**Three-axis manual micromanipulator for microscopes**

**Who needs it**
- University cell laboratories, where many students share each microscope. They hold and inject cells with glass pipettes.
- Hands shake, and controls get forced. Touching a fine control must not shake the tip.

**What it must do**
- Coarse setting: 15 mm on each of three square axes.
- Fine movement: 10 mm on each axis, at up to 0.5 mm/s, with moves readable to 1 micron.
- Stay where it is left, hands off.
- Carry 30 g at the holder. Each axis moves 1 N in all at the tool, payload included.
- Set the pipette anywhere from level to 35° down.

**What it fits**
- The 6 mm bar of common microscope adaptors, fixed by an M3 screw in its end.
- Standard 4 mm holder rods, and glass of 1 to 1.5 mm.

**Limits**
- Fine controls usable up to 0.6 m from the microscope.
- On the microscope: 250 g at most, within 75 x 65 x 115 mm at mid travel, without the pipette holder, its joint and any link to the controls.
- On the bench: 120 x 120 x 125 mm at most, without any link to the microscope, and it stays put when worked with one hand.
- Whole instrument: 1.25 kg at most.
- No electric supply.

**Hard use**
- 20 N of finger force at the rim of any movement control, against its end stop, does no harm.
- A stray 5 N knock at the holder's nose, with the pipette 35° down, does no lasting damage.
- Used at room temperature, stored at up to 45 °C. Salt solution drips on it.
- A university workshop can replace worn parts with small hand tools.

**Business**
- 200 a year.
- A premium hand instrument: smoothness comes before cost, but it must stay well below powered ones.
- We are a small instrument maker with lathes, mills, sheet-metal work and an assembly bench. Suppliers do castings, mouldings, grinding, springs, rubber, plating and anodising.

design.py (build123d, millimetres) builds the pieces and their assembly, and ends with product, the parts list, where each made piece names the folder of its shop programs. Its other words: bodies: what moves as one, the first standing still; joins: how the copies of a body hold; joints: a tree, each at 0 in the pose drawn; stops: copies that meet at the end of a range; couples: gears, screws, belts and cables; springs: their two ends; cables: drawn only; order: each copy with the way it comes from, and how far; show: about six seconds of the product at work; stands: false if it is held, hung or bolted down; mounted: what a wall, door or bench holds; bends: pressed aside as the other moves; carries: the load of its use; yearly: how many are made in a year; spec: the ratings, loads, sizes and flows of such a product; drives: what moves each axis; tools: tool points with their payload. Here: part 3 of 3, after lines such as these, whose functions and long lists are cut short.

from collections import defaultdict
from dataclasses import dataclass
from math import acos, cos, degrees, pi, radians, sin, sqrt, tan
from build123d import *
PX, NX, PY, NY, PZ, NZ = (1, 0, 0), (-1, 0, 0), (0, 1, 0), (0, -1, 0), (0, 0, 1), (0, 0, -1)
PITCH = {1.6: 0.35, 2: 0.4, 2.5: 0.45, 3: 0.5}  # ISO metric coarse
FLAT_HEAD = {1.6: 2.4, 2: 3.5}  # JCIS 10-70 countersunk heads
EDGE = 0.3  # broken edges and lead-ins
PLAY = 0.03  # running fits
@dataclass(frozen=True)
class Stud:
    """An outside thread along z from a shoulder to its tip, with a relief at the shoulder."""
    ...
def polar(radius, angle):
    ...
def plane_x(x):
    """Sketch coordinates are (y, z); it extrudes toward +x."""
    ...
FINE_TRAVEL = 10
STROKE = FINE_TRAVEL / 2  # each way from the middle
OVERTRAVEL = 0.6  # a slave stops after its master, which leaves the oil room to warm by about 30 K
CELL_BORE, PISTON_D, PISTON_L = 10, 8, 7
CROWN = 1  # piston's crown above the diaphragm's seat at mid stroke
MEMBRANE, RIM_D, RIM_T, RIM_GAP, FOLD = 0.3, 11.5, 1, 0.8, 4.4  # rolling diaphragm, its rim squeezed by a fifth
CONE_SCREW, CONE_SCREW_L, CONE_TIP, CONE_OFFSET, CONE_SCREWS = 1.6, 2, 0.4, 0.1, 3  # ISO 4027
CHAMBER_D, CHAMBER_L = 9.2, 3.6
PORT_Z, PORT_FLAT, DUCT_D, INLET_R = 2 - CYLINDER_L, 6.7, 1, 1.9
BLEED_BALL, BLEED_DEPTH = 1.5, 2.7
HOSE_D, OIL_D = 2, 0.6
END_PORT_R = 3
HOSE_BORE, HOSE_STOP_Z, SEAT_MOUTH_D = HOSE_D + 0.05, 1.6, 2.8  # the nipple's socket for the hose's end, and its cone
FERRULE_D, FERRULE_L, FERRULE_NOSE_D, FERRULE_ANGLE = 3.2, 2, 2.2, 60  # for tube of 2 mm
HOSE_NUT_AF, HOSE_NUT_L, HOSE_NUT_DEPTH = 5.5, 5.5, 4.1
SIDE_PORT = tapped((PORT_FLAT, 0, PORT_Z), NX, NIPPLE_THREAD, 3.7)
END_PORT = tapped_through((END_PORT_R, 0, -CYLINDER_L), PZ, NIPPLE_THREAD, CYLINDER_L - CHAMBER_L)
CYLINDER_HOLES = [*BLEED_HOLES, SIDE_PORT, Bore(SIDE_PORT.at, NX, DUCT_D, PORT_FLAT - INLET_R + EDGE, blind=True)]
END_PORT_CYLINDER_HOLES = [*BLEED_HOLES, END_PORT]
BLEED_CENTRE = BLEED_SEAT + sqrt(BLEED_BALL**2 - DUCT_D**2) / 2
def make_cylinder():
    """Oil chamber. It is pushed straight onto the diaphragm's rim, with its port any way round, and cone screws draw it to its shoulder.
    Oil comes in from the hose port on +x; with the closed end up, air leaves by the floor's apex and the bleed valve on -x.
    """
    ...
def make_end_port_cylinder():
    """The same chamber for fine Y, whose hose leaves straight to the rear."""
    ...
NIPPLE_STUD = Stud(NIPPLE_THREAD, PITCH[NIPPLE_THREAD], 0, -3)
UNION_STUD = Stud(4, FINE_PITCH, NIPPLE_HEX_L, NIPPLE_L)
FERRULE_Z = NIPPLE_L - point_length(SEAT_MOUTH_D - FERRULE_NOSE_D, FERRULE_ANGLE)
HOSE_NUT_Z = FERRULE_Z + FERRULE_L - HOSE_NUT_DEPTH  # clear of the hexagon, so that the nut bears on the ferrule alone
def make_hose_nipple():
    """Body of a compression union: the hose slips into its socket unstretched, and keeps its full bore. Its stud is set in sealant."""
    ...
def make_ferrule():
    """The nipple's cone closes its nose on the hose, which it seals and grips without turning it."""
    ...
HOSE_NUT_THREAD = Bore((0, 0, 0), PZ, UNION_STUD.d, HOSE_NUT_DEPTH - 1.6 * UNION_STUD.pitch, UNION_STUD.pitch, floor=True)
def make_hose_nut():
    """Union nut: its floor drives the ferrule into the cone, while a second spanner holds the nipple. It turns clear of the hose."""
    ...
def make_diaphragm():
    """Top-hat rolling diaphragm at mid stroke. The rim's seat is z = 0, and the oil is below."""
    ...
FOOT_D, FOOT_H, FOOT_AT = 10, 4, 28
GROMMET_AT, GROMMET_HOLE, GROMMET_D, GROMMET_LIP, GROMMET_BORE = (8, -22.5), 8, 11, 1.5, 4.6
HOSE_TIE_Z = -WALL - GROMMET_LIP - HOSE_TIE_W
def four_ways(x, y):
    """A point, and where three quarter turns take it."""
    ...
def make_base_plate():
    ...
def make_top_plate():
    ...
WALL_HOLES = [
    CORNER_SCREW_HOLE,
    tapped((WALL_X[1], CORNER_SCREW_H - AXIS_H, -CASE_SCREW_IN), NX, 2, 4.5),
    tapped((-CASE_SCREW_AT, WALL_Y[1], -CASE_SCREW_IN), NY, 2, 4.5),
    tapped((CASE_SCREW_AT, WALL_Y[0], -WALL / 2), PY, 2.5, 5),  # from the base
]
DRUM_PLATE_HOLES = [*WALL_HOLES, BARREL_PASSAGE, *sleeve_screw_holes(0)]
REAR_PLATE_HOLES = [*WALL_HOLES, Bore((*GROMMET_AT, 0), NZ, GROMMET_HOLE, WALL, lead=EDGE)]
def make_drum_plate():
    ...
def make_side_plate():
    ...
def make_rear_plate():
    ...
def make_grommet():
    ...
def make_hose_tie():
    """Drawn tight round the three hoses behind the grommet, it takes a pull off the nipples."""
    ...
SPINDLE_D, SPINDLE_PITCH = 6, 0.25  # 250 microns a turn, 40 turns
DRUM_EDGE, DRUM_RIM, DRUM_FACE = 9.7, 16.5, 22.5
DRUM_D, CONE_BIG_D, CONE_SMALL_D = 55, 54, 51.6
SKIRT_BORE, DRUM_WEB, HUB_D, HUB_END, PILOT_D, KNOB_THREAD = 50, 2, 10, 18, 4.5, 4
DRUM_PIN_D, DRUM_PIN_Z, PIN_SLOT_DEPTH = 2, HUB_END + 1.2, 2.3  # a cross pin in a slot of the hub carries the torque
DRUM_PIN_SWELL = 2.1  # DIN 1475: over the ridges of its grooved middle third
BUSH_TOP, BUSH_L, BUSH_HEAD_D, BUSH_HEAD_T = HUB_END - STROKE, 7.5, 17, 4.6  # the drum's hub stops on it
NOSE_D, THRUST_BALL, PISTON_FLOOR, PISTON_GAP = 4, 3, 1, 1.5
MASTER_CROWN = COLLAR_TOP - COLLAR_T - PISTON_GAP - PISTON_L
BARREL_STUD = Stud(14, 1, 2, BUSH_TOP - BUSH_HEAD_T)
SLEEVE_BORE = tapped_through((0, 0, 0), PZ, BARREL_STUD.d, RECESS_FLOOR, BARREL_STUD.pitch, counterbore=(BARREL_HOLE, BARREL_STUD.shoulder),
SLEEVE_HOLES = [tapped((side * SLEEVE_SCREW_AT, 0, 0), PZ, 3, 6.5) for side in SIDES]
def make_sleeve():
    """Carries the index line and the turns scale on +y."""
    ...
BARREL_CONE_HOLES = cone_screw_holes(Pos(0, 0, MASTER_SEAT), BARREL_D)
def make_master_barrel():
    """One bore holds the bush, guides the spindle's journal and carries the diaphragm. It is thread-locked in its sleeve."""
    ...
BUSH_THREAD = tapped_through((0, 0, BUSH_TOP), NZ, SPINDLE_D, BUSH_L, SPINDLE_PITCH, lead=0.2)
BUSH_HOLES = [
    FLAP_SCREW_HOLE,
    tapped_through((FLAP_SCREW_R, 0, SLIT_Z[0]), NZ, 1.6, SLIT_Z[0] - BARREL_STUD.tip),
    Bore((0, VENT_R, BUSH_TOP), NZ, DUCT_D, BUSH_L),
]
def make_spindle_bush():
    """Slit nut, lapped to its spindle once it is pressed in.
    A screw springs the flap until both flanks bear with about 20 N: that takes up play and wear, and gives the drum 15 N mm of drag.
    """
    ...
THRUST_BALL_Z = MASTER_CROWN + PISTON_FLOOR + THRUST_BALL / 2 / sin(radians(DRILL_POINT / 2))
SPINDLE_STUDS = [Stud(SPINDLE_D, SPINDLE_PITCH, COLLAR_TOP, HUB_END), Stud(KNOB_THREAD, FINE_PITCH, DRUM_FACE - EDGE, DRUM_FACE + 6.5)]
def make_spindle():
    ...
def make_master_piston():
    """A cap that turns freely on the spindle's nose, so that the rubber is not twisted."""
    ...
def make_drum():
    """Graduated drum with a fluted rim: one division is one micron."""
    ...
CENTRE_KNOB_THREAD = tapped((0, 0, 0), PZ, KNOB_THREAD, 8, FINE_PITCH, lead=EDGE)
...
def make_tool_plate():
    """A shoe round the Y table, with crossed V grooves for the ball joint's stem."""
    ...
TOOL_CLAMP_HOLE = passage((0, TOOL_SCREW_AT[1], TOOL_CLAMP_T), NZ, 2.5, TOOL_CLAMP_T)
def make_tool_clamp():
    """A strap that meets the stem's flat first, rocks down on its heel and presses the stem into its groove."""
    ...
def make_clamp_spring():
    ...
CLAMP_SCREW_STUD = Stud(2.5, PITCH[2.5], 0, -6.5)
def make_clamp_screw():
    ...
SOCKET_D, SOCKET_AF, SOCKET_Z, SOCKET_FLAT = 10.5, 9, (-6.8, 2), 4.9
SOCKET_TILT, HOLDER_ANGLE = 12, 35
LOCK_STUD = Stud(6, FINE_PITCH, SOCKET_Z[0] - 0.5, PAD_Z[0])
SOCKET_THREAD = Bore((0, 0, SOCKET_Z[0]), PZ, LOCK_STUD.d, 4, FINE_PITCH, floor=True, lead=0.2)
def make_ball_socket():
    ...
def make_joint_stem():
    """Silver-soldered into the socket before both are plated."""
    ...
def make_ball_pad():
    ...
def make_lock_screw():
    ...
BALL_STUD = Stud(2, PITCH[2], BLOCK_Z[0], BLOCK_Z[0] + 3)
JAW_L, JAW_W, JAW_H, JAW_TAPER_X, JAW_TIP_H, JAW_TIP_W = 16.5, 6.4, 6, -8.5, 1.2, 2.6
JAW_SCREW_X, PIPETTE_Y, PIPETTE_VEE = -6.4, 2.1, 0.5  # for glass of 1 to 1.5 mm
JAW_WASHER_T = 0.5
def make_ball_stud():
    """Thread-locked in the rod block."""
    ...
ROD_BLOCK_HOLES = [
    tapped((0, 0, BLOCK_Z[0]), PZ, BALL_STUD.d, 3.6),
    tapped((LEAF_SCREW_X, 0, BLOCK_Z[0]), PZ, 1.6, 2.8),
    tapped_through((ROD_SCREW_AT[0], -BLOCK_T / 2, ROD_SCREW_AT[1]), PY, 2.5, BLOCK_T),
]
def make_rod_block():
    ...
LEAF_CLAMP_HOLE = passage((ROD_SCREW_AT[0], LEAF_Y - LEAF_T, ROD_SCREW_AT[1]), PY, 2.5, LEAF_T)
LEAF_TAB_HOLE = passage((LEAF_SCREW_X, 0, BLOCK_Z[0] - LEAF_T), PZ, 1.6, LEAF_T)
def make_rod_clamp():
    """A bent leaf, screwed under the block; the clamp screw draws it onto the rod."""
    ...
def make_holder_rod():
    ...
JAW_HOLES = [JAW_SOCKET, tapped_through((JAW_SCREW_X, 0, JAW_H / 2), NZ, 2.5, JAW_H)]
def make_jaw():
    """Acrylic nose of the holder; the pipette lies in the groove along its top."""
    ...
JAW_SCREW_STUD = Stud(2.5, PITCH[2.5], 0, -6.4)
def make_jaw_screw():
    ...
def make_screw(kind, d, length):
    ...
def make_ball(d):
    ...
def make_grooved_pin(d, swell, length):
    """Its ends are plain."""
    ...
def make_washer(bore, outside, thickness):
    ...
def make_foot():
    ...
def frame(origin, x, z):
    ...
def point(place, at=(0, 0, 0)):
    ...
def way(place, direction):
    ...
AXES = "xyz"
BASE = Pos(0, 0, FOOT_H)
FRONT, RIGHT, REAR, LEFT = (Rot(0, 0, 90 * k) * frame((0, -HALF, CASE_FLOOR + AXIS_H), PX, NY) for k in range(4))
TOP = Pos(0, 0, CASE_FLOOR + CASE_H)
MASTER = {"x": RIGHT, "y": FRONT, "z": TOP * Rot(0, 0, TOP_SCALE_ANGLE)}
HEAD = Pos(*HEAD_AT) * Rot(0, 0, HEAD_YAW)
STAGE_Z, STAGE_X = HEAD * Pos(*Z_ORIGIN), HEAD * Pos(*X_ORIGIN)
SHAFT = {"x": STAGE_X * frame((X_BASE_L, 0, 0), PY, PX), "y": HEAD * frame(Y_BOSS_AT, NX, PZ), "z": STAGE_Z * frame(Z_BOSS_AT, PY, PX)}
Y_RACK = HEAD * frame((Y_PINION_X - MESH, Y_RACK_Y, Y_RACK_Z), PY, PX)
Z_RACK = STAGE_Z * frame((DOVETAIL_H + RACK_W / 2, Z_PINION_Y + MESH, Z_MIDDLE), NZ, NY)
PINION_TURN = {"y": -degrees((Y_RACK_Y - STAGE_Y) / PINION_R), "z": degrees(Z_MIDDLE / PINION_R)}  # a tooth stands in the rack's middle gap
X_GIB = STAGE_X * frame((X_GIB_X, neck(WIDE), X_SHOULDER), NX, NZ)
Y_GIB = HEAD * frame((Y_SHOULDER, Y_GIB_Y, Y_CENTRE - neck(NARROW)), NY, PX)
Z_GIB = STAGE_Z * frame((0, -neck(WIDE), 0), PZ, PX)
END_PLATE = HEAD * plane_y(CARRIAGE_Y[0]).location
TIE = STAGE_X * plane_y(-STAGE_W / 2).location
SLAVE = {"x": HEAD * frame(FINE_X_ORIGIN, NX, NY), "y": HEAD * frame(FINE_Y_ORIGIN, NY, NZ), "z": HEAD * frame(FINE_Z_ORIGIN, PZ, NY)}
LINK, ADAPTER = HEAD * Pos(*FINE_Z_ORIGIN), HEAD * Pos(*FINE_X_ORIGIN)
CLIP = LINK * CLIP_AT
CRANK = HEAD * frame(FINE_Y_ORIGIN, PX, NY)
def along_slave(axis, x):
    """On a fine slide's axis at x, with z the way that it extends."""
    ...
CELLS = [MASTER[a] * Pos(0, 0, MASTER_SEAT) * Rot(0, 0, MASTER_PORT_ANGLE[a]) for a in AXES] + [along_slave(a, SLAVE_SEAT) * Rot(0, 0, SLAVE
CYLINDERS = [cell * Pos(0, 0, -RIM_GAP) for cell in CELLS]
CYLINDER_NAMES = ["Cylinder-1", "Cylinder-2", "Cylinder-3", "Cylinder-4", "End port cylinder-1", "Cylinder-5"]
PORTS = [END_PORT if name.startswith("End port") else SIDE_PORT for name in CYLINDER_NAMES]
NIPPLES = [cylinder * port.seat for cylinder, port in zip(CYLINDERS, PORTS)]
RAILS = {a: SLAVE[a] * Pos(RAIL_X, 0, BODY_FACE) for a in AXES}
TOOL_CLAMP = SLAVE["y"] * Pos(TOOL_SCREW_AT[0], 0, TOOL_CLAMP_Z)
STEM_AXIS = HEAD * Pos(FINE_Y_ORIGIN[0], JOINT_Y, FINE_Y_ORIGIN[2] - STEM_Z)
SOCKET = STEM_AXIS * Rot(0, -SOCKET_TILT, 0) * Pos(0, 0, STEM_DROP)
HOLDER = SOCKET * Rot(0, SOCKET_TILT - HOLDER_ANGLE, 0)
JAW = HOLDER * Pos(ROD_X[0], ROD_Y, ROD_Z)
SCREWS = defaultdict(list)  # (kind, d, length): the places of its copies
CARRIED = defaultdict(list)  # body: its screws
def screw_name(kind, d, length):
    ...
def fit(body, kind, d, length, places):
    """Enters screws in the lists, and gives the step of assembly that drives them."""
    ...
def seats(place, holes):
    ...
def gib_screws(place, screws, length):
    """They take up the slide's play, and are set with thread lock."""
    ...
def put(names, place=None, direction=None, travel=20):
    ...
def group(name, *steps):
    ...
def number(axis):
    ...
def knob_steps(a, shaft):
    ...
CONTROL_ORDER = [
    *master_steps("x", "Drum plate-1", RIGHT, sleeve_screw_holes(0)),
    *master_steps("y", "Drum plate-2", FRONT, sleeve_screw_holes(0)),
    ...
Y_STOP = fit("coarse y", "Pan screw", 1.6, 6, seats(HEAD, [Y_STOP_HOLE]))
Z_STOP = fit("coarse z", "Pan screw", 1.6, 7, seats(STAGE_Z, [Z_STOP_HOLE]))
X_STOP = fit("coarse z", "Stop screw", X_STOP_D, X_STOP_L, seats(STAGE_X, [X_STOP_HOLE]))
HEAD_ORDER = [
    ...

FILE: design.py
    group(
        "drive unit",
        put("Bar clamp-1"),
        put("Y rack-1", HEAD, PX, 4),
        put("Y carriage-1", HEAD, NY, 20),
        put("Short gib-2", HEAD, NY, 20),
        fit("coarse y", "Set screw", 1.6, 2.5, gib_screws(Y_GIB, SHORT_GIB_SCREWS, 2.5)),
        Y_STOP,
        *knob_steps("y", "@pinion y"),
        put("End plate-1", HEAD, NY, 4),
        fit("coarse y", "Pan screw", 1.6, 4, seats(END_PLATE, END_PLATE_HOLES)),
        put("Z base-1", HEAD, PX, 6),
        fit("coarse y", "Flat screw", 2, 7, seats(STAGE_Z, Z_BASE_SCREW_HOLES)),
        put("Z rack-1", HEAD, PX, 4),
        fit("coarse y", "Flat screw", 1.6, 5, seats(Z_RACK, Z_RACK_HOLES)),
        put("Z slider-1", HEAD, NZ, 24),
        put("Long gib-1", HEAD, NZ, 30),
        fit("coarse z", "Set screw", 1.6, 2.5, gib_screws(Z_GIB, [z for z in LONG_GIB_SCREWS if z < SLIDER_STEP_Z], 2.5)),
        fit("coarse z", "Set screw", 1.6, 2, gib_screws(Z_GIB, [z for z in LONG_GIB_SCREWS if z > SLIDER_STEP_Z], 2)),
        Z_STOP,
        fit("coarse z", "Pan screw", 1.6, 1.6, seats(STAGE_Z, [OIL_HOLE])),
        *knob_steps("z", "@pinion z"),
        put("X base-1", HEAD, NZ, 8),
        fit("coarse z", "Pan screw", 1.6, 10, seats(STAGE_X, FOOT_SCREW_HOLES)),
        put("Tie plate-1", HEAD, NY, 4),
        fit("coarse z", "Pan screw", 1.6, 4, seats(TIE, TIE_BASE_HOLES)),
        fit("coarse z", "Pan screw", 2, 4, seats(TIE, [TIE_TAB_HOLE])),
        put("X slider-1", HEAD, NX, 20),
        put("Short gib-1", HEAD, NX, 20),
        fit("coarse x", "Set screw", 1.6, 2.5, gib_screws(X_GIB, SHORT_GIB_SCREWS, 2.5)),
        put("Lead nut-1", HEAD, NZ, 14),
        X_STOP,
        fit("coarse x", "Cap screw", 1.6, 12, seats(STAGE_X, [NUT_SCREW_HOLE])),
        *knob_steps("x", "Lead screw-1"),
        {"put": ["@fine stack"], "path": [way(HEAD, (0, 0, -20))]},
        fit("coarse x", "Pan screw", 2, 10, seats(LINK, ARM_HOLES)),
        put("@y unit", HEAD, NY, 30),
        fit("fine x", "Pan screw", 2, 4, seats(CRANK, CRANK_TABLE_HOLES)),
        put("Hose clip-1", CLIP, PZ, 6),
        fit("coarse x", "Pan screw", 2, 8, seats(CLIP, CLIP_HOLES)),
    ),
    group("rod block", put("Rod block-1"), put("Rod clamp-1", HOLDER, NY, 10), fit("holder", "Pan screw", 1.6, 3, seats(HOLDER, [LEAF_TAB_HOLE]))),
    group(
        "ball joint",
        put("Ball socket-1"),
        put("Joint stem-1", SOCKET, PY, 4),
        {"put": ["Ball stud-1"], "turn": {"at": point(SOCKET), "axis": way(SOCKET, PY), "angle": HOLDER_ANGLE - SOCKET_TILT}, "from": way(SOCKET, NZ), "travel": 16},
        put("Ball pad-1", SOCKET, NZ, 7),
        put("Lock screw-1", SOCKET, NZ, 5),
        put("@rod block", HOLDER, PZ, 5),
    ),
    group("pipette holder", put("Holder rod-1"), put("Jaw-1", JAW, NX, 6), put("Jaw washer-1", JAW, PZ, 3), put("Jaw screw-1", JAW, PZ, 9)),
]
ORDER = [
    *CONTROL_ORDER,
    *HEAD_ORDER,
    put("Mounting bar-1"),
    put("@drive unit", HEAD, NY, 45),
    put("Bar screw-1", HEAD, BAR_SCREW_WAY, 6),
    put("@ball joint", HEAD, NY, 30),
    put("Clamp spring-1", SLAVE["y"], PZ, 6),
    put("Tool clamp-1", SLAVE["y"], PZ, 6),
    put("Clamp screw-1", SLAVE["y"], PZ, 9),
    put("@pipette holder", HOLDER, NX, 28),
    put("Clamp screw-2", HOLDER, NY, 9),
    put("@control unit", BASE, PZ, 20),
]


def screws(kind, d, length):
    screw = make_screw(kind, d, length)
    return [place * screw for place in SCREWS[kind, d, length]]


def copies(piece, places):
    return [place * piece for place in places]


if __name__ == "__main__":
    masters, slaves, shafts = ([table[a] for a in AXES] for table in (MASTER, SLAVE, SHAFT))
    assembly = Compound(children=[
        BASE * make_base_plate(),  # Base plate-1
        *copies(make_foot(), [BASE * Pos(x, y) for x, y in four_ways(FOOT_AT, FOOT_AT)]),  # Foot
        *copies(make_drum_plate(), [RIGHT, FRONT]),  # Drum plate
        REAR * make_rear_plate(),  # Rear plate-1
        LEFT * make_side_plate(),  # Side plate-1
        TOP * make_top_plate(),  # Top plate-1
        REAR * Pos(*GROMMET_AT) * make_grommet(),  # Grommet-1
        REAR * Pos(*GROMMET_AT, HOSE_TIE_Z) * make_hose_tie(),  # Hose tie-1
        *copies(make_sleeve(), masters),  # Sleeve
        *copies(make_master_barrel(), masters),  # Master barrel
        *copies(make_spindle_bush(), masters),  # Spindle bush
        *copies(make_spindle(), masters),  # Spindle
        *copies(make_grooved_pin(DRUM_PIN_D, DRUM_PIN_SWELL, HUB_D), [m * frame((-HUB_D / 2, 0, DRUM_PIN_Z), PY, PX) for m in masters]),  # Drum pin
        *copies(make_drum(), masters),  # Drum
        *copies(make_centre_knob(), [m * Pos(0, 0, DRUM_FACE) for m in masters]),  # Centre knob
        *copies(make_ball(THRUST_BALL), [m * Pos(0, 0, THRUST_BALL_Z) for m in masters]),  # Thrust ball
        *copies(make_master_piston(), [m * Pos(0, 0, MASTER_CROWN) for m in masters]),  # Master piston
        *copies(make_diaphragm(), CELLS),  # Diaphragm
        *copies(make_cylinder(), [c for c, port in zip(CYLINDERS, PORTS) if port is SIDE_PORT]),  # Cylinder
        CYLINDERS[PORTS.index(END_PORT)] * make_end_port_cylinder(),  # End port cylinder-1
        *copies(make_ball(BLEED_BALL), [c * Pos(-BLEED_CENTRE, 0, PORT_Z) for c in CYLINDERS]),  # Bleed ball
        *copies(make_hose_nipple(), NIPPLES),  # Hose nipple
        *copies(make_ferrule(), [n * Pos(0, 0, FERRULE_Z) for n in NIPPLES]),  # Ferrule
        *copies(make_hose_nut(), [n * Pos(0, 0, HOSE_NUT_Z) for n in NIPPLES]),  # Hose nut
        HEAD * frame((BAR_AT[0], BAR_Y[0], BAR_AT[1]), PX, PY) * make_mounting_bar(),  # Mounting bar-1
        HEAD * make_bar_clamp(),  # Bar clamp-1
        HEAD * frame(BAR_CENTRE, PY, BAR_SCREW_WAY) * Pos(0, 0, (BAR_D - PLAY) / 2 - BAR_SCREW_STUD.tip) * make_bar_screw(),  # Bar screw-1
        Y_RACK * make_y_rack(),  # Y rack-1
        HEAD * make_y_carriage(),  # Y carriage-1
        END_PLATE * make_end_plate(),  # End plate-1
        STAGE_Z * make_z_base(),  # Z base-1
        Z_RACK * make_z_rack(),  # Z rack-1
        STAGE_Z * make_z_slider(),  # Z slider-1
        TIE * make_tie_plate(),  # Tie plate-1
        STAGE_X * make_x_base(),  # X base-1
        STAGE_X * make_x_slider(),  # X slider-1
        STAGE_X * make_lead_nut(),  # Lead nut-1
        SHAFT["x"] * make_lead_screw(),  # Lead screw-1
        *copies(make_pinion(), [SHAFT[a] * Rot(0, 0, PINION_TURN[a]) for a in "yz"]),  # Pinion
        *copies(make_washer(SHAFT_D, THRUST_WASHER_D, THRUST_WASHER_T), [SHAFT[a] * Pos(0, 0, PINION_Z[1]) for a in "yz"]),  # Thrust washer
        *copies(make_short_gib(), [X_GIB, Y_GIB]),  # Short gib
        Z_GIB * make_long_gib(),  # Long gib-1
        *copies(make_knob_boss(), shafts),  # Knob boss
        *copies(make_washer(3.2, WASHER_D, WASHER_T), [s * Pos(0, 0, BOSS_L) for s in shafts]),  # Wave washer
        *copies(make_coarse_knob(), [s * Pos(0, 0, KNOB_START) for s in shafts]),  # Coarse knob
        *copies(make_slave_body(), slaves),  # Slave body
        *copies(make_slave_piston(), [along_slave(a, SLAVE_CROWN) for a in AXES]),  # Slave piston
        *copies(make_push_rod(), [along_slave(a, SPRING_FOOT) for a in AXES]),  # Push rod
        *copies(make_return_spring(), [along_slave(a, SPRING_FOOT) for a in AXES]),  # Return spring
        *copies(make_rail(), RAILS.values()),  # Rail
        *copies(make_table(), [s * Pos(TABLE_X, 0, BODY_FACE) for s in slaves]),  # Table
        *copies(make_end_bracket(), slaves),  # End bracket
        LINK * make_link_bracket(),  # Link bracket-1
        CLIP * make_hose_clip(),  # Hose clip-1
        ADAPTER * make_angle_bracket(),  # Angle bracket-1
        CRANK * make_crank_plate(),  # Crank plate-1
        SLAVE["y"] * make_tool_plate(),  # Tool plate-1
        TOOL_CLAMP * make_tool_clamp(),  # Tool clamp-1
        SLAVE["y"] * Pos(*TOOL_SCREW_AT, TOOL_FACE) * make_clamp_spring(),  # Clamp spring-1
        *copies(make_clamp_screw(), [TOOL_CLAMP * TOOL_CLAMP_HOLE.seat, HOLDER * LEAF_CLAMP_HOLE.seat]),  # Clamp screw
        STEM_AXIS * frame((0, SOCKET_FLAT, 0), PX, PY) * make_joint_stem(),  # Joint stem-1
        SOCKET * make_ball_socket(),  # Ball socket-1
        SOCKET * make_ball_pad(),  # Ball pad-1
        SOCKET * make_lock_screw(),  # Lock screw-1
        HOLDER * make_ball_stud(),  # Ball stud-1
        HOLDER * make_rod_block(),  # Rod block-1
        HOLDER * make_rod_clamp(),  # Rod clamp-1
        JAW * plane_x(0).location * make_holder_rod(),  # Holder rod-1
        JAW * make_jaw(),  # Jaw-1

        JAW * Pos(JAW_SCREW_X, 0, JAW_H / 2) * make_washer(2.7, 6, JAW_WASHER_T),  # Jaw washer-1
        JAW * Pos(JAW_SCREW_X, 0, JAW_H / 2 + JAW_WASHER_T) * make_jaw_screw(),  # Jaw screw-1
        *screws("Cap screw", 3, 10),  # Cap screw M3x10
        *screws("Cap screw", 2.5, 8),  # Cap screw M2.5x8
        *screws("Cap screw", 1.6, 12),  # Cap screw M1.6x12
        *screws("Flat screw", 2, 8),  # Flat screw M2x8
        *screws("Flat screw", 2, 7),  # Flat screw M2x7
        *screws("Flat screw", 1.6, 5),  # Flat screw M1.6x5
        *screws("Flat screw", 1.6, 4),  # Flat screw M1.6x4
        *screws("Pan screw", 2, 10),  # Pan screw M2x10
        *screws("Pan screw", 2, 8),  # Pan screw M2x8
        *screws("Pan screw", 2, 6),  # Pan screw M2x6
        *screws("Pan screw", 2, 5),  # Pan screw M2x5
        *screws("Pan screw", 2, 4),  # Pan screw M2x4
        *screws("Pan screw", 1.6, 10),  # Pan screw M1.6x10
        *screws("Pan screw", 1.6, 7),  # Pan screw M1.6x7
        *screws("Pan screw", 1.6, 6),  # Pan screw M1.6x6
        *screws("Pan screw", 1.6, 4),  # Pan screw M1.6x4
        *screws("Pan screw", 1.6, 3),  # Pan screw M1.6x3
        *screws("Pan screw", 1.6, 1.6),  # Pan screw M1.6x1.6
        *screws("Low head screw", 2, 3.5),  # Low head screw M2x3.5
        *screws("Set screw", 3, 5),  # Set screw M3x5
        *screws("Set screw", 2, 2),  # Set screw M2x2
        *screws("Set screw", 1.6, 2.5),  # Set screw M1.6x2.5
        *screws("Set screw", 1.6, 2),  # Set screw M1.6x2
        *screws("Cone screw", CONE_SCREW, CONE_SCREW_L),  # Cone screw M1.6x2
        *screws("Plug screw", 2, 2),  # Plug screw M2x2
        *screws("Stop screw", X_STOP_D, X_STOP_L),  # Stop screw M2x8
    ])

# ---------------------------------------------------------------- the product
ALUMINIUM, BRASS, BRONZE = "aluminium 6061-T6", "brass C360", "phosphor bronze"
STAINLESS, HARD_STAINLESS = "stainless steel 303", "stainless steel 420"
BLACK, GLOSS, BLACKENED = "#2b2c2b anodised aluminium", "#141416 anodised aluminium", "#2b2c2b blackened brass"
BRIGHT, PLATED = "stainless steel", "chrome"


def thread(feature):
    if isinstance(feature, Stud):
        return {"male": True, "d": feature.d, "pitch": feature.pitch, "from": [0, 0, feature.start], "to": [0, 0, feature.tip]}
    start, into = Vector(feature.at), Vector(feature.into)
    return {"male": False, "d": feature.d, "pitch": feature.pitch, "from": list(start + into * feature.counterbore[1]), "to": list(start + into * feature.depth)}


def made(name, material, finish, *features, **more):
    threads = [thread(f) for f in features if f.pitch]
    return {name: {"folder": name.lower().replace(" ", "_"), "material": material, "finish": finish, **({"threads": threads} if threads else {}), **more}}


def bought_screw(kind, d, length):
    size = f"M{d:g}x{length:g}"
    if kind in ("Cap screw", "Set screw"):
        return {"bought": f"{'ISO4762' if kind == 'Cap screw' else 'ISO4026'} {size}"}
    head = (d - FLAT_HEAD[d]) / 2 if kind == "Flat screw" else 0
    standard = {
        "Flat screw": "JCIS 10-70 countersunk",
        "Low head screw": "JCIS 10-70 type 2 pan head",
        "Plug screw": "ISO 4026 set",
        "Cone screw": "ISO 4027 cone point set",
    }.get(kind, "JCIS 10-70 pan head")
    steel, material = ("class 10.9, nickel-plated", "bolt steel 23MnB4") if kind == "Stop screw" else ("stainless", "stainless steel 304")
    return {
        "bought": f"{standard} screw {size}, {steel}, with thread lock",
        "material": material,
        "finish": BRIGHT,
        "threads": [{"male": True, "d": d, "pitch": PITCH[d], "from": [0, 0, head], "to": [0, 0, -length]}],
    }


BALL_SLIDE = {
    "bought": f"miniature ball slide {SLIDE_W} x {SLIDE_H} x {SLIDE_L}, stroke {SLIDE_STROKE}, stainless 58 HRC, ground gothic-arch tracks, preloaded, static moments 0.5 N m",
    "material": HARD_STAINLESS,
    "finish": BRIGHT,
}
PIECES = {
    **made("Base plate", "mild steel S235", "#2b2c2b paint"),
    **made("Drum plate", ALUMINIUM, BLACK, *DRUM_PLATE_HOLES),
    **made("Rear plate", ALUMINIUM, BLACK, *REAR_PLATE_HOLES),
    **made("Side plate", ALUMINIUM, BLACK, *WALL_HOLES),
    **made("Top plate", ALUMINIUM, BLACK),
    **made("Sleeve", ALUMINIUM, GLOSS, SLEEVE_BORE, *SLEEVE_HOLES),
    **made("Master barrel", BRASS, "brass", BARREL_STUD, *BARREL_CONE_HOLES),
    **made("Spindle bush", BRONZE, "bronze", BUSH_THREAD, *BUSH_HOLES),
    **made("Spindle", STAINLESS, BRIGHT, *SPINDLE_STUDS),
    **made("Drum", ALUMINIUM, GLOSS),
    **made("Centre knob", ALUMINIUM, BLACK, CENTRE_KNOB_THREAD),
    **made("Master piston", BRASS, "brass"),
    **made("Cylinder", BRASS, BLACKENED, *CYLINDER_HOLES),
    **made("End port cylinder", BRASS, BLACKENED, *END_PORT_CYLINDER_HOLES),
    **made("Hose nipple", BRASS, "brass", NIPPLE_STUD, UNION_STUD),
    **made("Hose nut", BRASS, "brass", HOSE_NUT_THREAD),
    **made("Mounting bar", STAINLESS, BRIGHT, BAR_THREAD),
    **made("Bar clamp", ALUMINIUM, BLACK, *BAR_CLAMP_HOLES),
    **made("Bar screw", BRASS, PLATED, BAR_SCREW_STUD),
    **made("Y rack", BRONZE, "bronze"),
    **made("Y carriage", ALUMINIUM, BLACK, *Y_CARRIAGE_HOLES),
    **made("End plate", ALUMINIUM, BLACK),
    **made("Z base", ALUMINIUM, BLACK, *Z_BASE_HOLES),
    **made("Z rack", BRONZE, "bronze"),
    **made("Z slider", ALUMINIUM, BLACK, *Z_SLIDER_HOLES),
    **made("Tie plate", ALUMINIUM, BLACK),
    **made("X base", ALUMINIUM, BLACK, *X_BASE_HOLES),
    **made("X slider", ALUMINIUM, BLACK, *X_SLIDER_HOLES),
    **made("Lead nut", BRONZE, "bronze", *NUT_HOLES),
    **made("Lead screw", STAINLESS, BRIGHT, LEAD_STUD, SHAFT_STUD),
    **made("Pinion", HARD_STAINLESS, BRIGHT, SHAFT_STUD),
    **made("Short gib", BRASS, "brass"),
    **made("Long gib", BRASS, "brass"),
    **made("Knob boss", BRASS, BLACKENED, BOSS_STUD),
    **made("Coarse knob", ALUMINIUM, GLOSS, COARSE_KNOB_THREAD),
    **made("Slave body", BRASS, BLACKENED, *BODY_HOLES),
    **made("Slave piston", BRASS, "brass", SLAVE_PISTON_THREAD),
    **made("Push rod", BRASS, "brass", PUSH_ROD_STUD, PUSH_ROD_THREAD),
    **made("Return spring", "spring steel", "steel"),
    **made("End bracket", "stainless steel 304", BRIGHT),
    **made("Link bracket", ALUMINIUM, BLACK, *LINK_HOLES),
    **made("Hose clip", ALUMINIUM, BLACK),
    **made("Angle bracket", ALUMINIUM, BLACK),
    **made("Crank plate", ALUMINIUM, BLACK),
    **made("Tool plate", ALUMINIUM, BLACK, *TOOL_PLATE_HOLES),
    **made("Tool clamp", STAINLESS, BRIGHT),
    **made("Clamp spring", "stainless steel 304", BRIGHT),
    **made("Clamp screw", BRASS, PLATED, CLAMP_SCREW_STUD),
    **made("Joint stem", BRASS, PLATED),
    **made("Ball socket", BRASS, PLATED, SOCKET_THREAD),
    **made("Ball pad", BRASS, "brass"),
    **made("Lock screw", BRASS, PLATED, LOCK_STUD),
    **made("Ball stud", STAINLESS, BRIGHT, BALL_STUD),
    **made("Rod block", BRASS, PLATED, *ROD_BLOCK_HOLES),
    **made("Rod clamp", "stainless steel 304", BRIGHT),
    **made("Holder rod", STAINLESS, BRIGHT),
    **made("Jaw", "acrylic", "#f0eee6 plastic", *JAW_HOLES),
    **made("Jaw screw", BRASS, PLATED, JAW_SCREW_STUD),
    "Foot": {"bought": f"FOOT {FOOT_D}x{FOOT_H}"},
    "Grommet": {"bought": "rubber grommet for an 8 mm hole in a 4.5 mm wall", "material": "rubber NBR", "finish": "black rubber"},
    "Hose tie": {"bought": "cable tie 2.5 x 100", "material": "PA6", "finish": "black plastic", "flexible": True},
    "Diaphragm": {"bought": "rolling diaphragm, bore 10, piston 8, stroke 10, cloth and nitrile, rated for 4 bar", "material": "rubber NBR", "finish": "black rubber"},
    "Thrust ball": {"bought": f"BALL {THRUST_BALL}"},
    "Bleed ball": {"bought": f"BALL {BLEED_BALL}"},
    "Rail": {**BALL_SLIDE, "grams": 1},
    "Table": {**BALL_SLIDE, "grams": 2.4, "threads": [thread(hole) for hole in TABLE_HOLES]},
    "Drum pin": {"bought": f"centre-grooved pin DIN 1475, {DRUM_PIN_D} x {HUB_D}, stainless", "material": STAINLESS, "finish": BRIGHT},
    "Thrust washer": {"bought": f"shim washer {SHAFT_D} x {THRUST_WASHER_D} x {THRUST_WASHER_T}, hard stainless", "material": "stainless spring steel 301", "finish": BRIGHT},
    "Ferrule": {"bought": f"compression ferrule for {HOSE_D} mm tube, {FERRULE_ANGLE} degree cone, brass, rated for 4 bar", "material": BRASS, "finish": "brass"},
    "Wave washer": {
        "bought": "wave spring washer 3.2 x 9 x 0.2, free height 0.9, 20 N at 0.5",
        "material": "stainless spring steel 301",
        "finish": BRIGHT,
        "flexible": True,
    },
    "Jaw washer": {"bought": "NYLON M2.5"},
    **{screw_name(*key): bought_screw(*key) for key in SCREWS},
}


def of(axis, *names):
    return [f"{name}-{number(axis)}" for name in names]


def slave_fixed(a):
    cell = [f"{name}-{number(a) + 3}" for name in ("Diaphragm", "Bleed ball", "Hose nipple", "Ferrule", "Hose nut")]
    return [*of(a, "Slave body", "Rail", "Return spring"), CYLINDER_NAMES[number(a) + 2], *cell]


def slave_moving(a):
    return of(a, "Table", "End bracket", "Push rod", "Slave piston")


BODIES = {
    "frame": ["Base plate-1", "Mounting bar-1", "Bar clamp-1"],
    **{f"drum {a}": of(a, "Drum", "Centre knob", "Spindle", "Drum pin", "Thrust ball") for a in AXES},
    **{f"cap {a}": of(a, "Master piston") for a in AXES},
    "coarse y": ["Y carriage-1", "End plate-1", "Short gib-2", "Z base-1", "Z rack-1", *of("y", "Knob boss", "Wave washer")],
    "knob y": ["Pinion-1", "Thrust washer-1", *of("y", "Coarse knob")],
    "coarse z": ["Z slider-1", "Long gib-1", "X base-1", "Tie plate-1", *of("z", "Knob boss", "Wave washer"), *of("x", "Knob boss", "Wave washer")],
    "knob z": ["Pinion-2", "Thrust washer-2", *of("z", "Coarse knob")],
    "knob x": ["Lead screw-1", *of("x", "Coarse knob")],
    "coarse x": ["X slider-1", "Short gib-1", "Lead nut-1", "Link bracket-1", "Hose clip-1", *slave_fixed("z")],
    "fine z": [*slave_moving("z"), "Angle bracket-1", *slave_fixed("x")],
    "fine x": [*slave_moving("x"), "Crank plate-1", *slave_fixed("y")],
    "fine y": [*slave_moving("y"), "Tool plate-1", "Tool clamp-1", "Clamp spring-1", "Clamp screw-1", "Joint stem-1", "Ball socket-1", "Ball pad-1", "Lock screw-1"],
    "holder": ["Ball stud-1", "Rod block-1", "Rod clamp-1", "Clamp screw-2", "Holder rod-1", "Jaw-1", "Jaw washer-1", "Jaw screw-1"],
}
CARRIER = {"z": "coarse x", "x": "fine z", "y": "fine x"}  # the body that holds each slave cylinder
FINE_RANGE = [-STROKE, STROKE + OVERTRAVEL]
DRUM_TURN = 360 * STROKE / SPINDLE_PITCH
PINION_FEED = radians(PINION_R)  # mm a degree
KNOB_FEED = {"x": LEAD_PITCH / 360, "y": -PINION_FEED, "z": PINION_FEED}
OIL_BAR, PAYLOAD = 4, 0.03  # the lines' rating, of which fine Z needs 1.6 at full stroke, load and speed, and 2.4 in a knock; kg at the jaw
OIL_FORCE = round(OIL_BAR / 10 * pi * ((CELL_BORE + PISTON_D) / 4) ** 2, 1)  # N on a diaphragm
FINGER_FORCE = 20  # N at the rim of a knob or drum
COARSE = {"y": ("frame", PY, Y_RANGE), "z": ("coarse y", PZ, Z_RANGE), "x": ("coarse z", PX, X_RANGE)}
KNOB_RANGE = {a: sorted(end / KNOB_FEED[a] for end in COARSE[a][2]) for a in AXES}
NUT_AT = {a: point(MASTER[a], (0, 0, BUSH_TOP)) for a in AXES}
TRACK_AT = {a: point(RAILS[a], (0, 0, TRACK_H)) for a in AXES}
KNOB_ON = {"x": "coarse z", "y": "coarse y", "z": "coarse z"}
SLIDE_AT = {"y": point(HEAD, (Y_SHOULDER, STAGE_Y, Y_CENTRE)), "z": point(STAGE_Z), "x": point(STAGE_X, (X_GIB_X, 0, X_SHOULDER))}


def joint(name, kind, on, at, axis, span=None, **more):
    return {"name": name, "type": kind, "on": on, "moves": name, "at": at, "axis": axis, **({"range": span} if span else {}), **more}


JOINTS = [
    *[
        joint(f"drum {a}", "screw", "frame", NUT_AT[a], way(MASTER[a], NZ), [-DRUM_TURN, DRUM_TURN], pitch=SPINDLE_PITCH, holds_by=of(a, "Spindle bush", "Spindle"))
        for a in AXES
    ],
    *[joint(f"cap {a}", "hinge", f"drum {a}", point(MASTER[a], (0, 0, THRUST_BALL_Z)), way(MASTER[a], PZ)) for a in AXES],
    *[joint(f"coarse {a}", "slide", on, SLIDE_AT[a], way(HEAD, axis), list(span)) for a, (on, axis, span) in COARSE.items()],
    *[
        joint(f"knob {a}", "hinge", KNOB_ON[a], point(SHAFT[a]), way(SHAFT[a], NZ), KNOB_RANGE[a], holds_by=of(a, "Wave washer", "Coarse knob"))
        for a in AXES
    ],
    *[joint(f"fine {a}", "slide", on, TRACK_AT[a], way(SLAVE[a], PX), FINE_RANGE) for a, on in CARRIER.items()],
    joint("holder", "ball", "fine y", point(HOLDER), way(HOLDER, PZ), {"tilt": [-19, 19], "lean": [-52, 6], "turn": [-35, 35]}, holds_by=["Ball pad-1", "Ball stud-1"]),
]
COUPLES = [
    {"follows": "coarse x", "drive": "knob x", "ratio": KNOB_FEED["x"], "between": ["Lead nut-1", "Lead screw-1"]},
    {"follows": "coarse y", "drive": "knob y", "ratio": KNOB_FEED["y"], "between": ["Y rack-1", "Pinion-1"]},
    {"follows": "coarse z", "drive": "knob z", "ratio": KNOB_FEED["z"], "between": ["Z rack-1", "Pinion-2"]},
    *[{"follows": f"fine {a}", "drive": f"drum {a}", "ratio": SPINDLE_PITCH / 360, "cable": True} for a in AXES],
]
STOPS = [
    *[{"joint": f"drum {a}", "at": DRUM_TURN, "between": of(a, "Drum", "Spindle bush")} for a in AXES],
    *[{"joint": f"drum {a}", "at": -DRUM_TURN, "between": of(a, "Spindle", "Spindle bush")} for a in AXES],
    *[{"joint": f"fine {a}", "at": FINE_RANGE[1], "between": of(a, "Slave piston", "Slave body")} for a in AXES],
    *[{"joint": f"fine {a}", "at": FINE_RANGE[0], "between": of(a, "End bracket", "Slave body")} for a in AXES],
    *[{"joint": "coarse y", "at": end, "between": [*Y_STOP["put"], "Bar clamp-1"]} for end in Y_RANGE],
    *[{"joint": "coarse z", "at": end, "between": [*Z_STOP["put"], "Z base-1"]} for end in Z_RANGE],
    {"joint": "coarse x", "at": X_RANGE[0], "between": ["Lead nut-1", *X_STOP["put"]]},
    {"joint": "coarse x", "at": X_RANGE[1], "between": ["Lead nut-1", "Lead screw-1"]},
]

HOSE_IN_CASE = {
    "x": [(8, 1.5, 23), (3, 5.5, 19.5), (-4.5, 12, 20.5)],
    "y": [(-2, -6, 20), (-6.5, 3.5, 16.5)],
    "z": [(-20.5, -20.5, 43.5), (-19, -18.5, 26.5), (-13.5, -8, 19.5), (-9, 8, 24)],
}
HOSE_IN_GROMMET = {"x": polar(1.2, 210), "y": polar(1.2, 330), "z": polar(1.2, 90)}
HOSE_BEHIND_CASE = {
    "x": [(0.5, 48, 24.5), (8.5, 55, 40), (9, 55.5, 56.5), (0, 54, 70), (-15, 52, 75.5), (-29, 50, 75), (-41, 50, 71.5)],
    "y": [(-11, 48.5, 25), (-15, 56, 42.5), (-30, 50, 56.5), (-41, 50, 66)],
    "z": [(-7.5, 47, 32), (-15.5, 53, 46.5), (-30, 50, 59.5), (-41, 50, 69)],
}
HOSE_TO_CLIP = {  # in the drive unit's frame, with slack for the coarse slides' travel
    "x": [(54, 27.5, -45), (39, 31, -35.5), (25, 27.5, -26.5), (12.5, 23, -27.5)],
    "y": [(48.5, 36, -46.5), (36.5, 35.5, -34), (23, 29, -24), (10.5, 23.5, -25)],
    "z": [(50.5, 25.5, -49), (37, 27, -39.5), (25, 25.5, -29.5), (14, 22.5, -29.5)],
}
HOSE_LOOP = {  # from the clip to each union, as the free hose lies: X and Y flex, at R 16 and R 13, and Z stands still at R 10
    "x": [(-8, 23, -55.5), (-13.5, 30.5, -70), (-9, 43, -80.5), (5, 53, -79), (17, 50, -68), (20.5, 37.5, -55), (18.5, 21.5, -47)],
    "y": [(-9, 23, -51), (-14, 28.5, -60.5), (-13.5, 38.5, -69), (-4.5, 47, -72), (7.5, 47.5, -68), (15, 40, -61), (17.5, 28, -55.5)],
    "z": [(-0.5, 23, -49.5), (-2.5, 29, -56), (-5.5, 40, -62.5), (-12.5, 47, -66.5), (-21.5, 47, -68.5), (-28, 40.5, -68.5), (-28.5, 31.5, -67.5)],
}


def hose(a):
    master, slave = NIPPLES[number(a) - 1], NIPPLES[number(a) + 2]
    grommet = REAR * Pos(*GROMMET_AT) * Pos(*HOSE_IN_GROMMET[a])
    clip = CLIP * Pos(0, CLIP_GROOVES[a], CLIP_HOSE_Z)
    in_union = (HOSE_STOP_Z, HOSE_NUT_Z + HOSE_NUT_L + 0.5)
    through = [
        *[["frame", point(master, (0, 0, z)), way(master, PZ)] for z in in_union],
        *[["frame", list(p)] for p in HOSE_IN_CASE[a]],
        *[["frame", point(grommet, (0, 0, z)), way(grommet, PZ)] for z in (HOSE_TIE_Z, 2 * GROMMET_LIP)],
        *[["frame", list(p)] for p in HOSE_BEHIND_CASE[a]],
        *[["coarse x" if k else "frame", point(HEAD, p)] for k, p in enumerate(HOSE_TO_CLIP[a])],
        *[["coarse x", point(clip, (x, 0, 0)), way(clip, NX)] for x in (CLIP_L / 2, -CLIP_L / 2)],
        *[["coarse x" if k < len(HOSE_LOOP[a]) / 2 else CARRIER[a], point(HEAD, p)] for k, p in enumerate(HOSE_LOOP[a])],
        *[[CARRIER[a], point(slave, (0, 0, z)), way(slave, NZ)] for z in in_union[::-1]],
    ]
    for before, here, after in zip(through, through[1:], through[2:]):
        if len(here) == 2:
            here.append(list((Vector(after[1]) - Vector(before[1])).normalized()))
    return {"d": HOSE_D, "finish": "#d9d8c0 plastic", "through": through}


def oil(a):
    """The column of oil that carries the feed: from the master's diaphragm, through the hose, to the slave's."""
    master, slave = CYLINDERS[number(a) - 1], CYLINDERS[number(a) + 2]
    crown, bend = RIM_GAP + CROWN - MEMBRANE - EDGE, DUCT_D / 3
    side_inlet = [((INLET_R + bend, 0, PORT_Z), NX), ((INLET_R, 0, PORT_Z + bend), PZ), ((INLET_R, 0, -CHAMBER_L), PZ)]
    inlet = side_inlet if PORTS[number(a) + 2] is SIDE_PORT else [((END_PORT_R, 0, -CHAMBER_L), PZ)]
    through = [
        [f"drum {a}", point(master, (0, 0, crown)), way(master, NZ)],
        *[["frame", point(master, (INLET_R, 0, z)), way(master, NZ)] for z in (-CHAMBER_L, PORT_Z + bend)],
        ["frame", point(master, (INLET_R + bend, 0, PORT_Z)), way(master, PX)],
        *hose(a)["through"],
        *[[CARRIER[a], point(slave, at), way(slave, along)] for at, along in inlet],
        [f"fine {a}", point(slave, (0, 0, crown)), way(slave, PZ)],
    ]
    return {"d": OIL_D, "finish": "#d9d8c0 plastic", "through": through}


product = {
    "name": "Three-axis manual hydraulic micromanipulator",
    "yearly": 200,
    "pieces": PIECES,
    "bodies": {body: names + CARRIED[body] for body, names in BODIES.items()},
    # But for the centre knobs', thread lock and sealant are not listed here, but named with their pieces
    "joins": [
        *[[f"Foot-{k}", "Base plate-1", "glue"] for k in range(1, 5)],
        *[[*of(a, "Spindle bush", "Master barrel"), "press"] for a in AXES],
        *[[*of(a, "Drum pin", "Spindle"), "press"] for a in AXES],
        *[[*of(a, "Centre knob", "Spindle"), "glue"] for a in AXES],
        *[[f"Thrust washer-{k}", f"Pinion-{k}", "glue"] for k in (1, 2)],
        ["Y rack-1", "Bar clamp-1", "glue"],
        ["Joint stem-1", "Ball socket-1", "solder"],
        ["Jaw-1", "Holder rod-1", "glue"],
    ],
    "joints": JOINTS,
    "stops": STOPS,
    "couples": COUPLES,
    # The hand is the only power, and no controller moves these cylinders. Each is rated by its oil's pressure, of which its spring
    # takes up to 6.8 N; the speed is two turns of a drum a second
    "drives": [{"joint": f"fine {a}", "by": of(a, "Slave body", "Slave piston"), "rated": OIL_FORCE, "peak": OIL_FORCE, "speed": 2 * SPINDLE_PITCH} for a in AXES],
    "bends": [*[of(a, "Diaphragm", "Master piston") for a in AXES], *[[f"Diaphragm-{number(a) + 3}", *of(a, "Slave piston")] for a in AXES]],
    "springs": [
        {"copy": f"Return spring-{number(a)}", "from": [on, point(SLAVE[a], (-END_WALL, 0, 0))], "to": [f"fine {a}", point(SLAVE[a], (SPRING_FOOT, 0, 0))]}
        for a, on in CARRIER.items()
    ],
    # No supply, motor, sensor or board: the three lines are nylon hose, 2 x 1 mm, rated for 4 bar and filled with ISO VG 5 mineral oil (7 mPa s at 20 C).
    # At two turns a second a line costs 0.6 N of the 3.6 N that its spring has at the least, so the oil follows a drum at 10 turns a second.
    "cables": [line(a) for line in (hose, oil) for a in AXES],
    "order": ORDER,
    "tools": [{"on": "Jaw-1", "at": point(JAW, (-JAW_L, PIPETTE_Y, JAW_H / 2 - PIPETTE_VEE)), "payload_kg": PAYLOAD}],
    "show": [
        {"move": {"knob y": 140, "knob z": -200, "knob x": -3600}, "seconds": 1.5},
        {"move": {"drum x": DRUM_TURN}, "seconds": 1},
        {"move": {"drum y": DRUM_TURN}, "seconds": 1},
        {"move": {"drum z": -DRUM_TURN}, "seconds": 1},
        {"move": {f"{what} {a}": 0 for what in ("knob", "drum") for a in AXES}, "seconds": 1.5},
    ],
    # The microscope holds the bar. The control unit is not bolted down: it stands on the bench on its feet
    "stands": False,
    "mounted": ["Mounting bar-1", "Base plate-1"],
    "carries": [{"on": ["Jaw-1"], "newtons": 10 * PAYLOAD}],
    "spec": {
        "grams": 1035,  # 850 g control unit, 160 g drive unit, and about 25 g for bar, ball joint and holder
        "work": [
            *[{"drive": f"drum {a}", "by": "finger", "out": f"fine {a}", "travel": FINE_TRAVEL, "newtons": 1} for a in AXES],
            *[{"drive": f"knob {a}", "by": "finger", "out": f"coarse {a}", "travel": COARSE_TRAVEL, "newtons": 1} for a in AXES],
        ],
        # Fingers that twist on against an end stop.
        "loads": [{"joint": f"{what} {a}", "newton_metres": FINGER_FORCE * d / 2000} for what, d in (("knob", COARSE_GRIP.d), ("drum", DRUM_D)) for a in AXES],
        # From each nipple into its chamber; the hoses join them in pairs.
        "flows": [
            {"of": "oil", "bar": OIL_BAR, "in": point(nipple, (0, 0, 1)), "out": point(cylinder, (0, 0, -1)), "bore": OIL_D}
            for nipple, cylinder in zip(NIPPLES, CYLINDERS)
        ],
    },
}
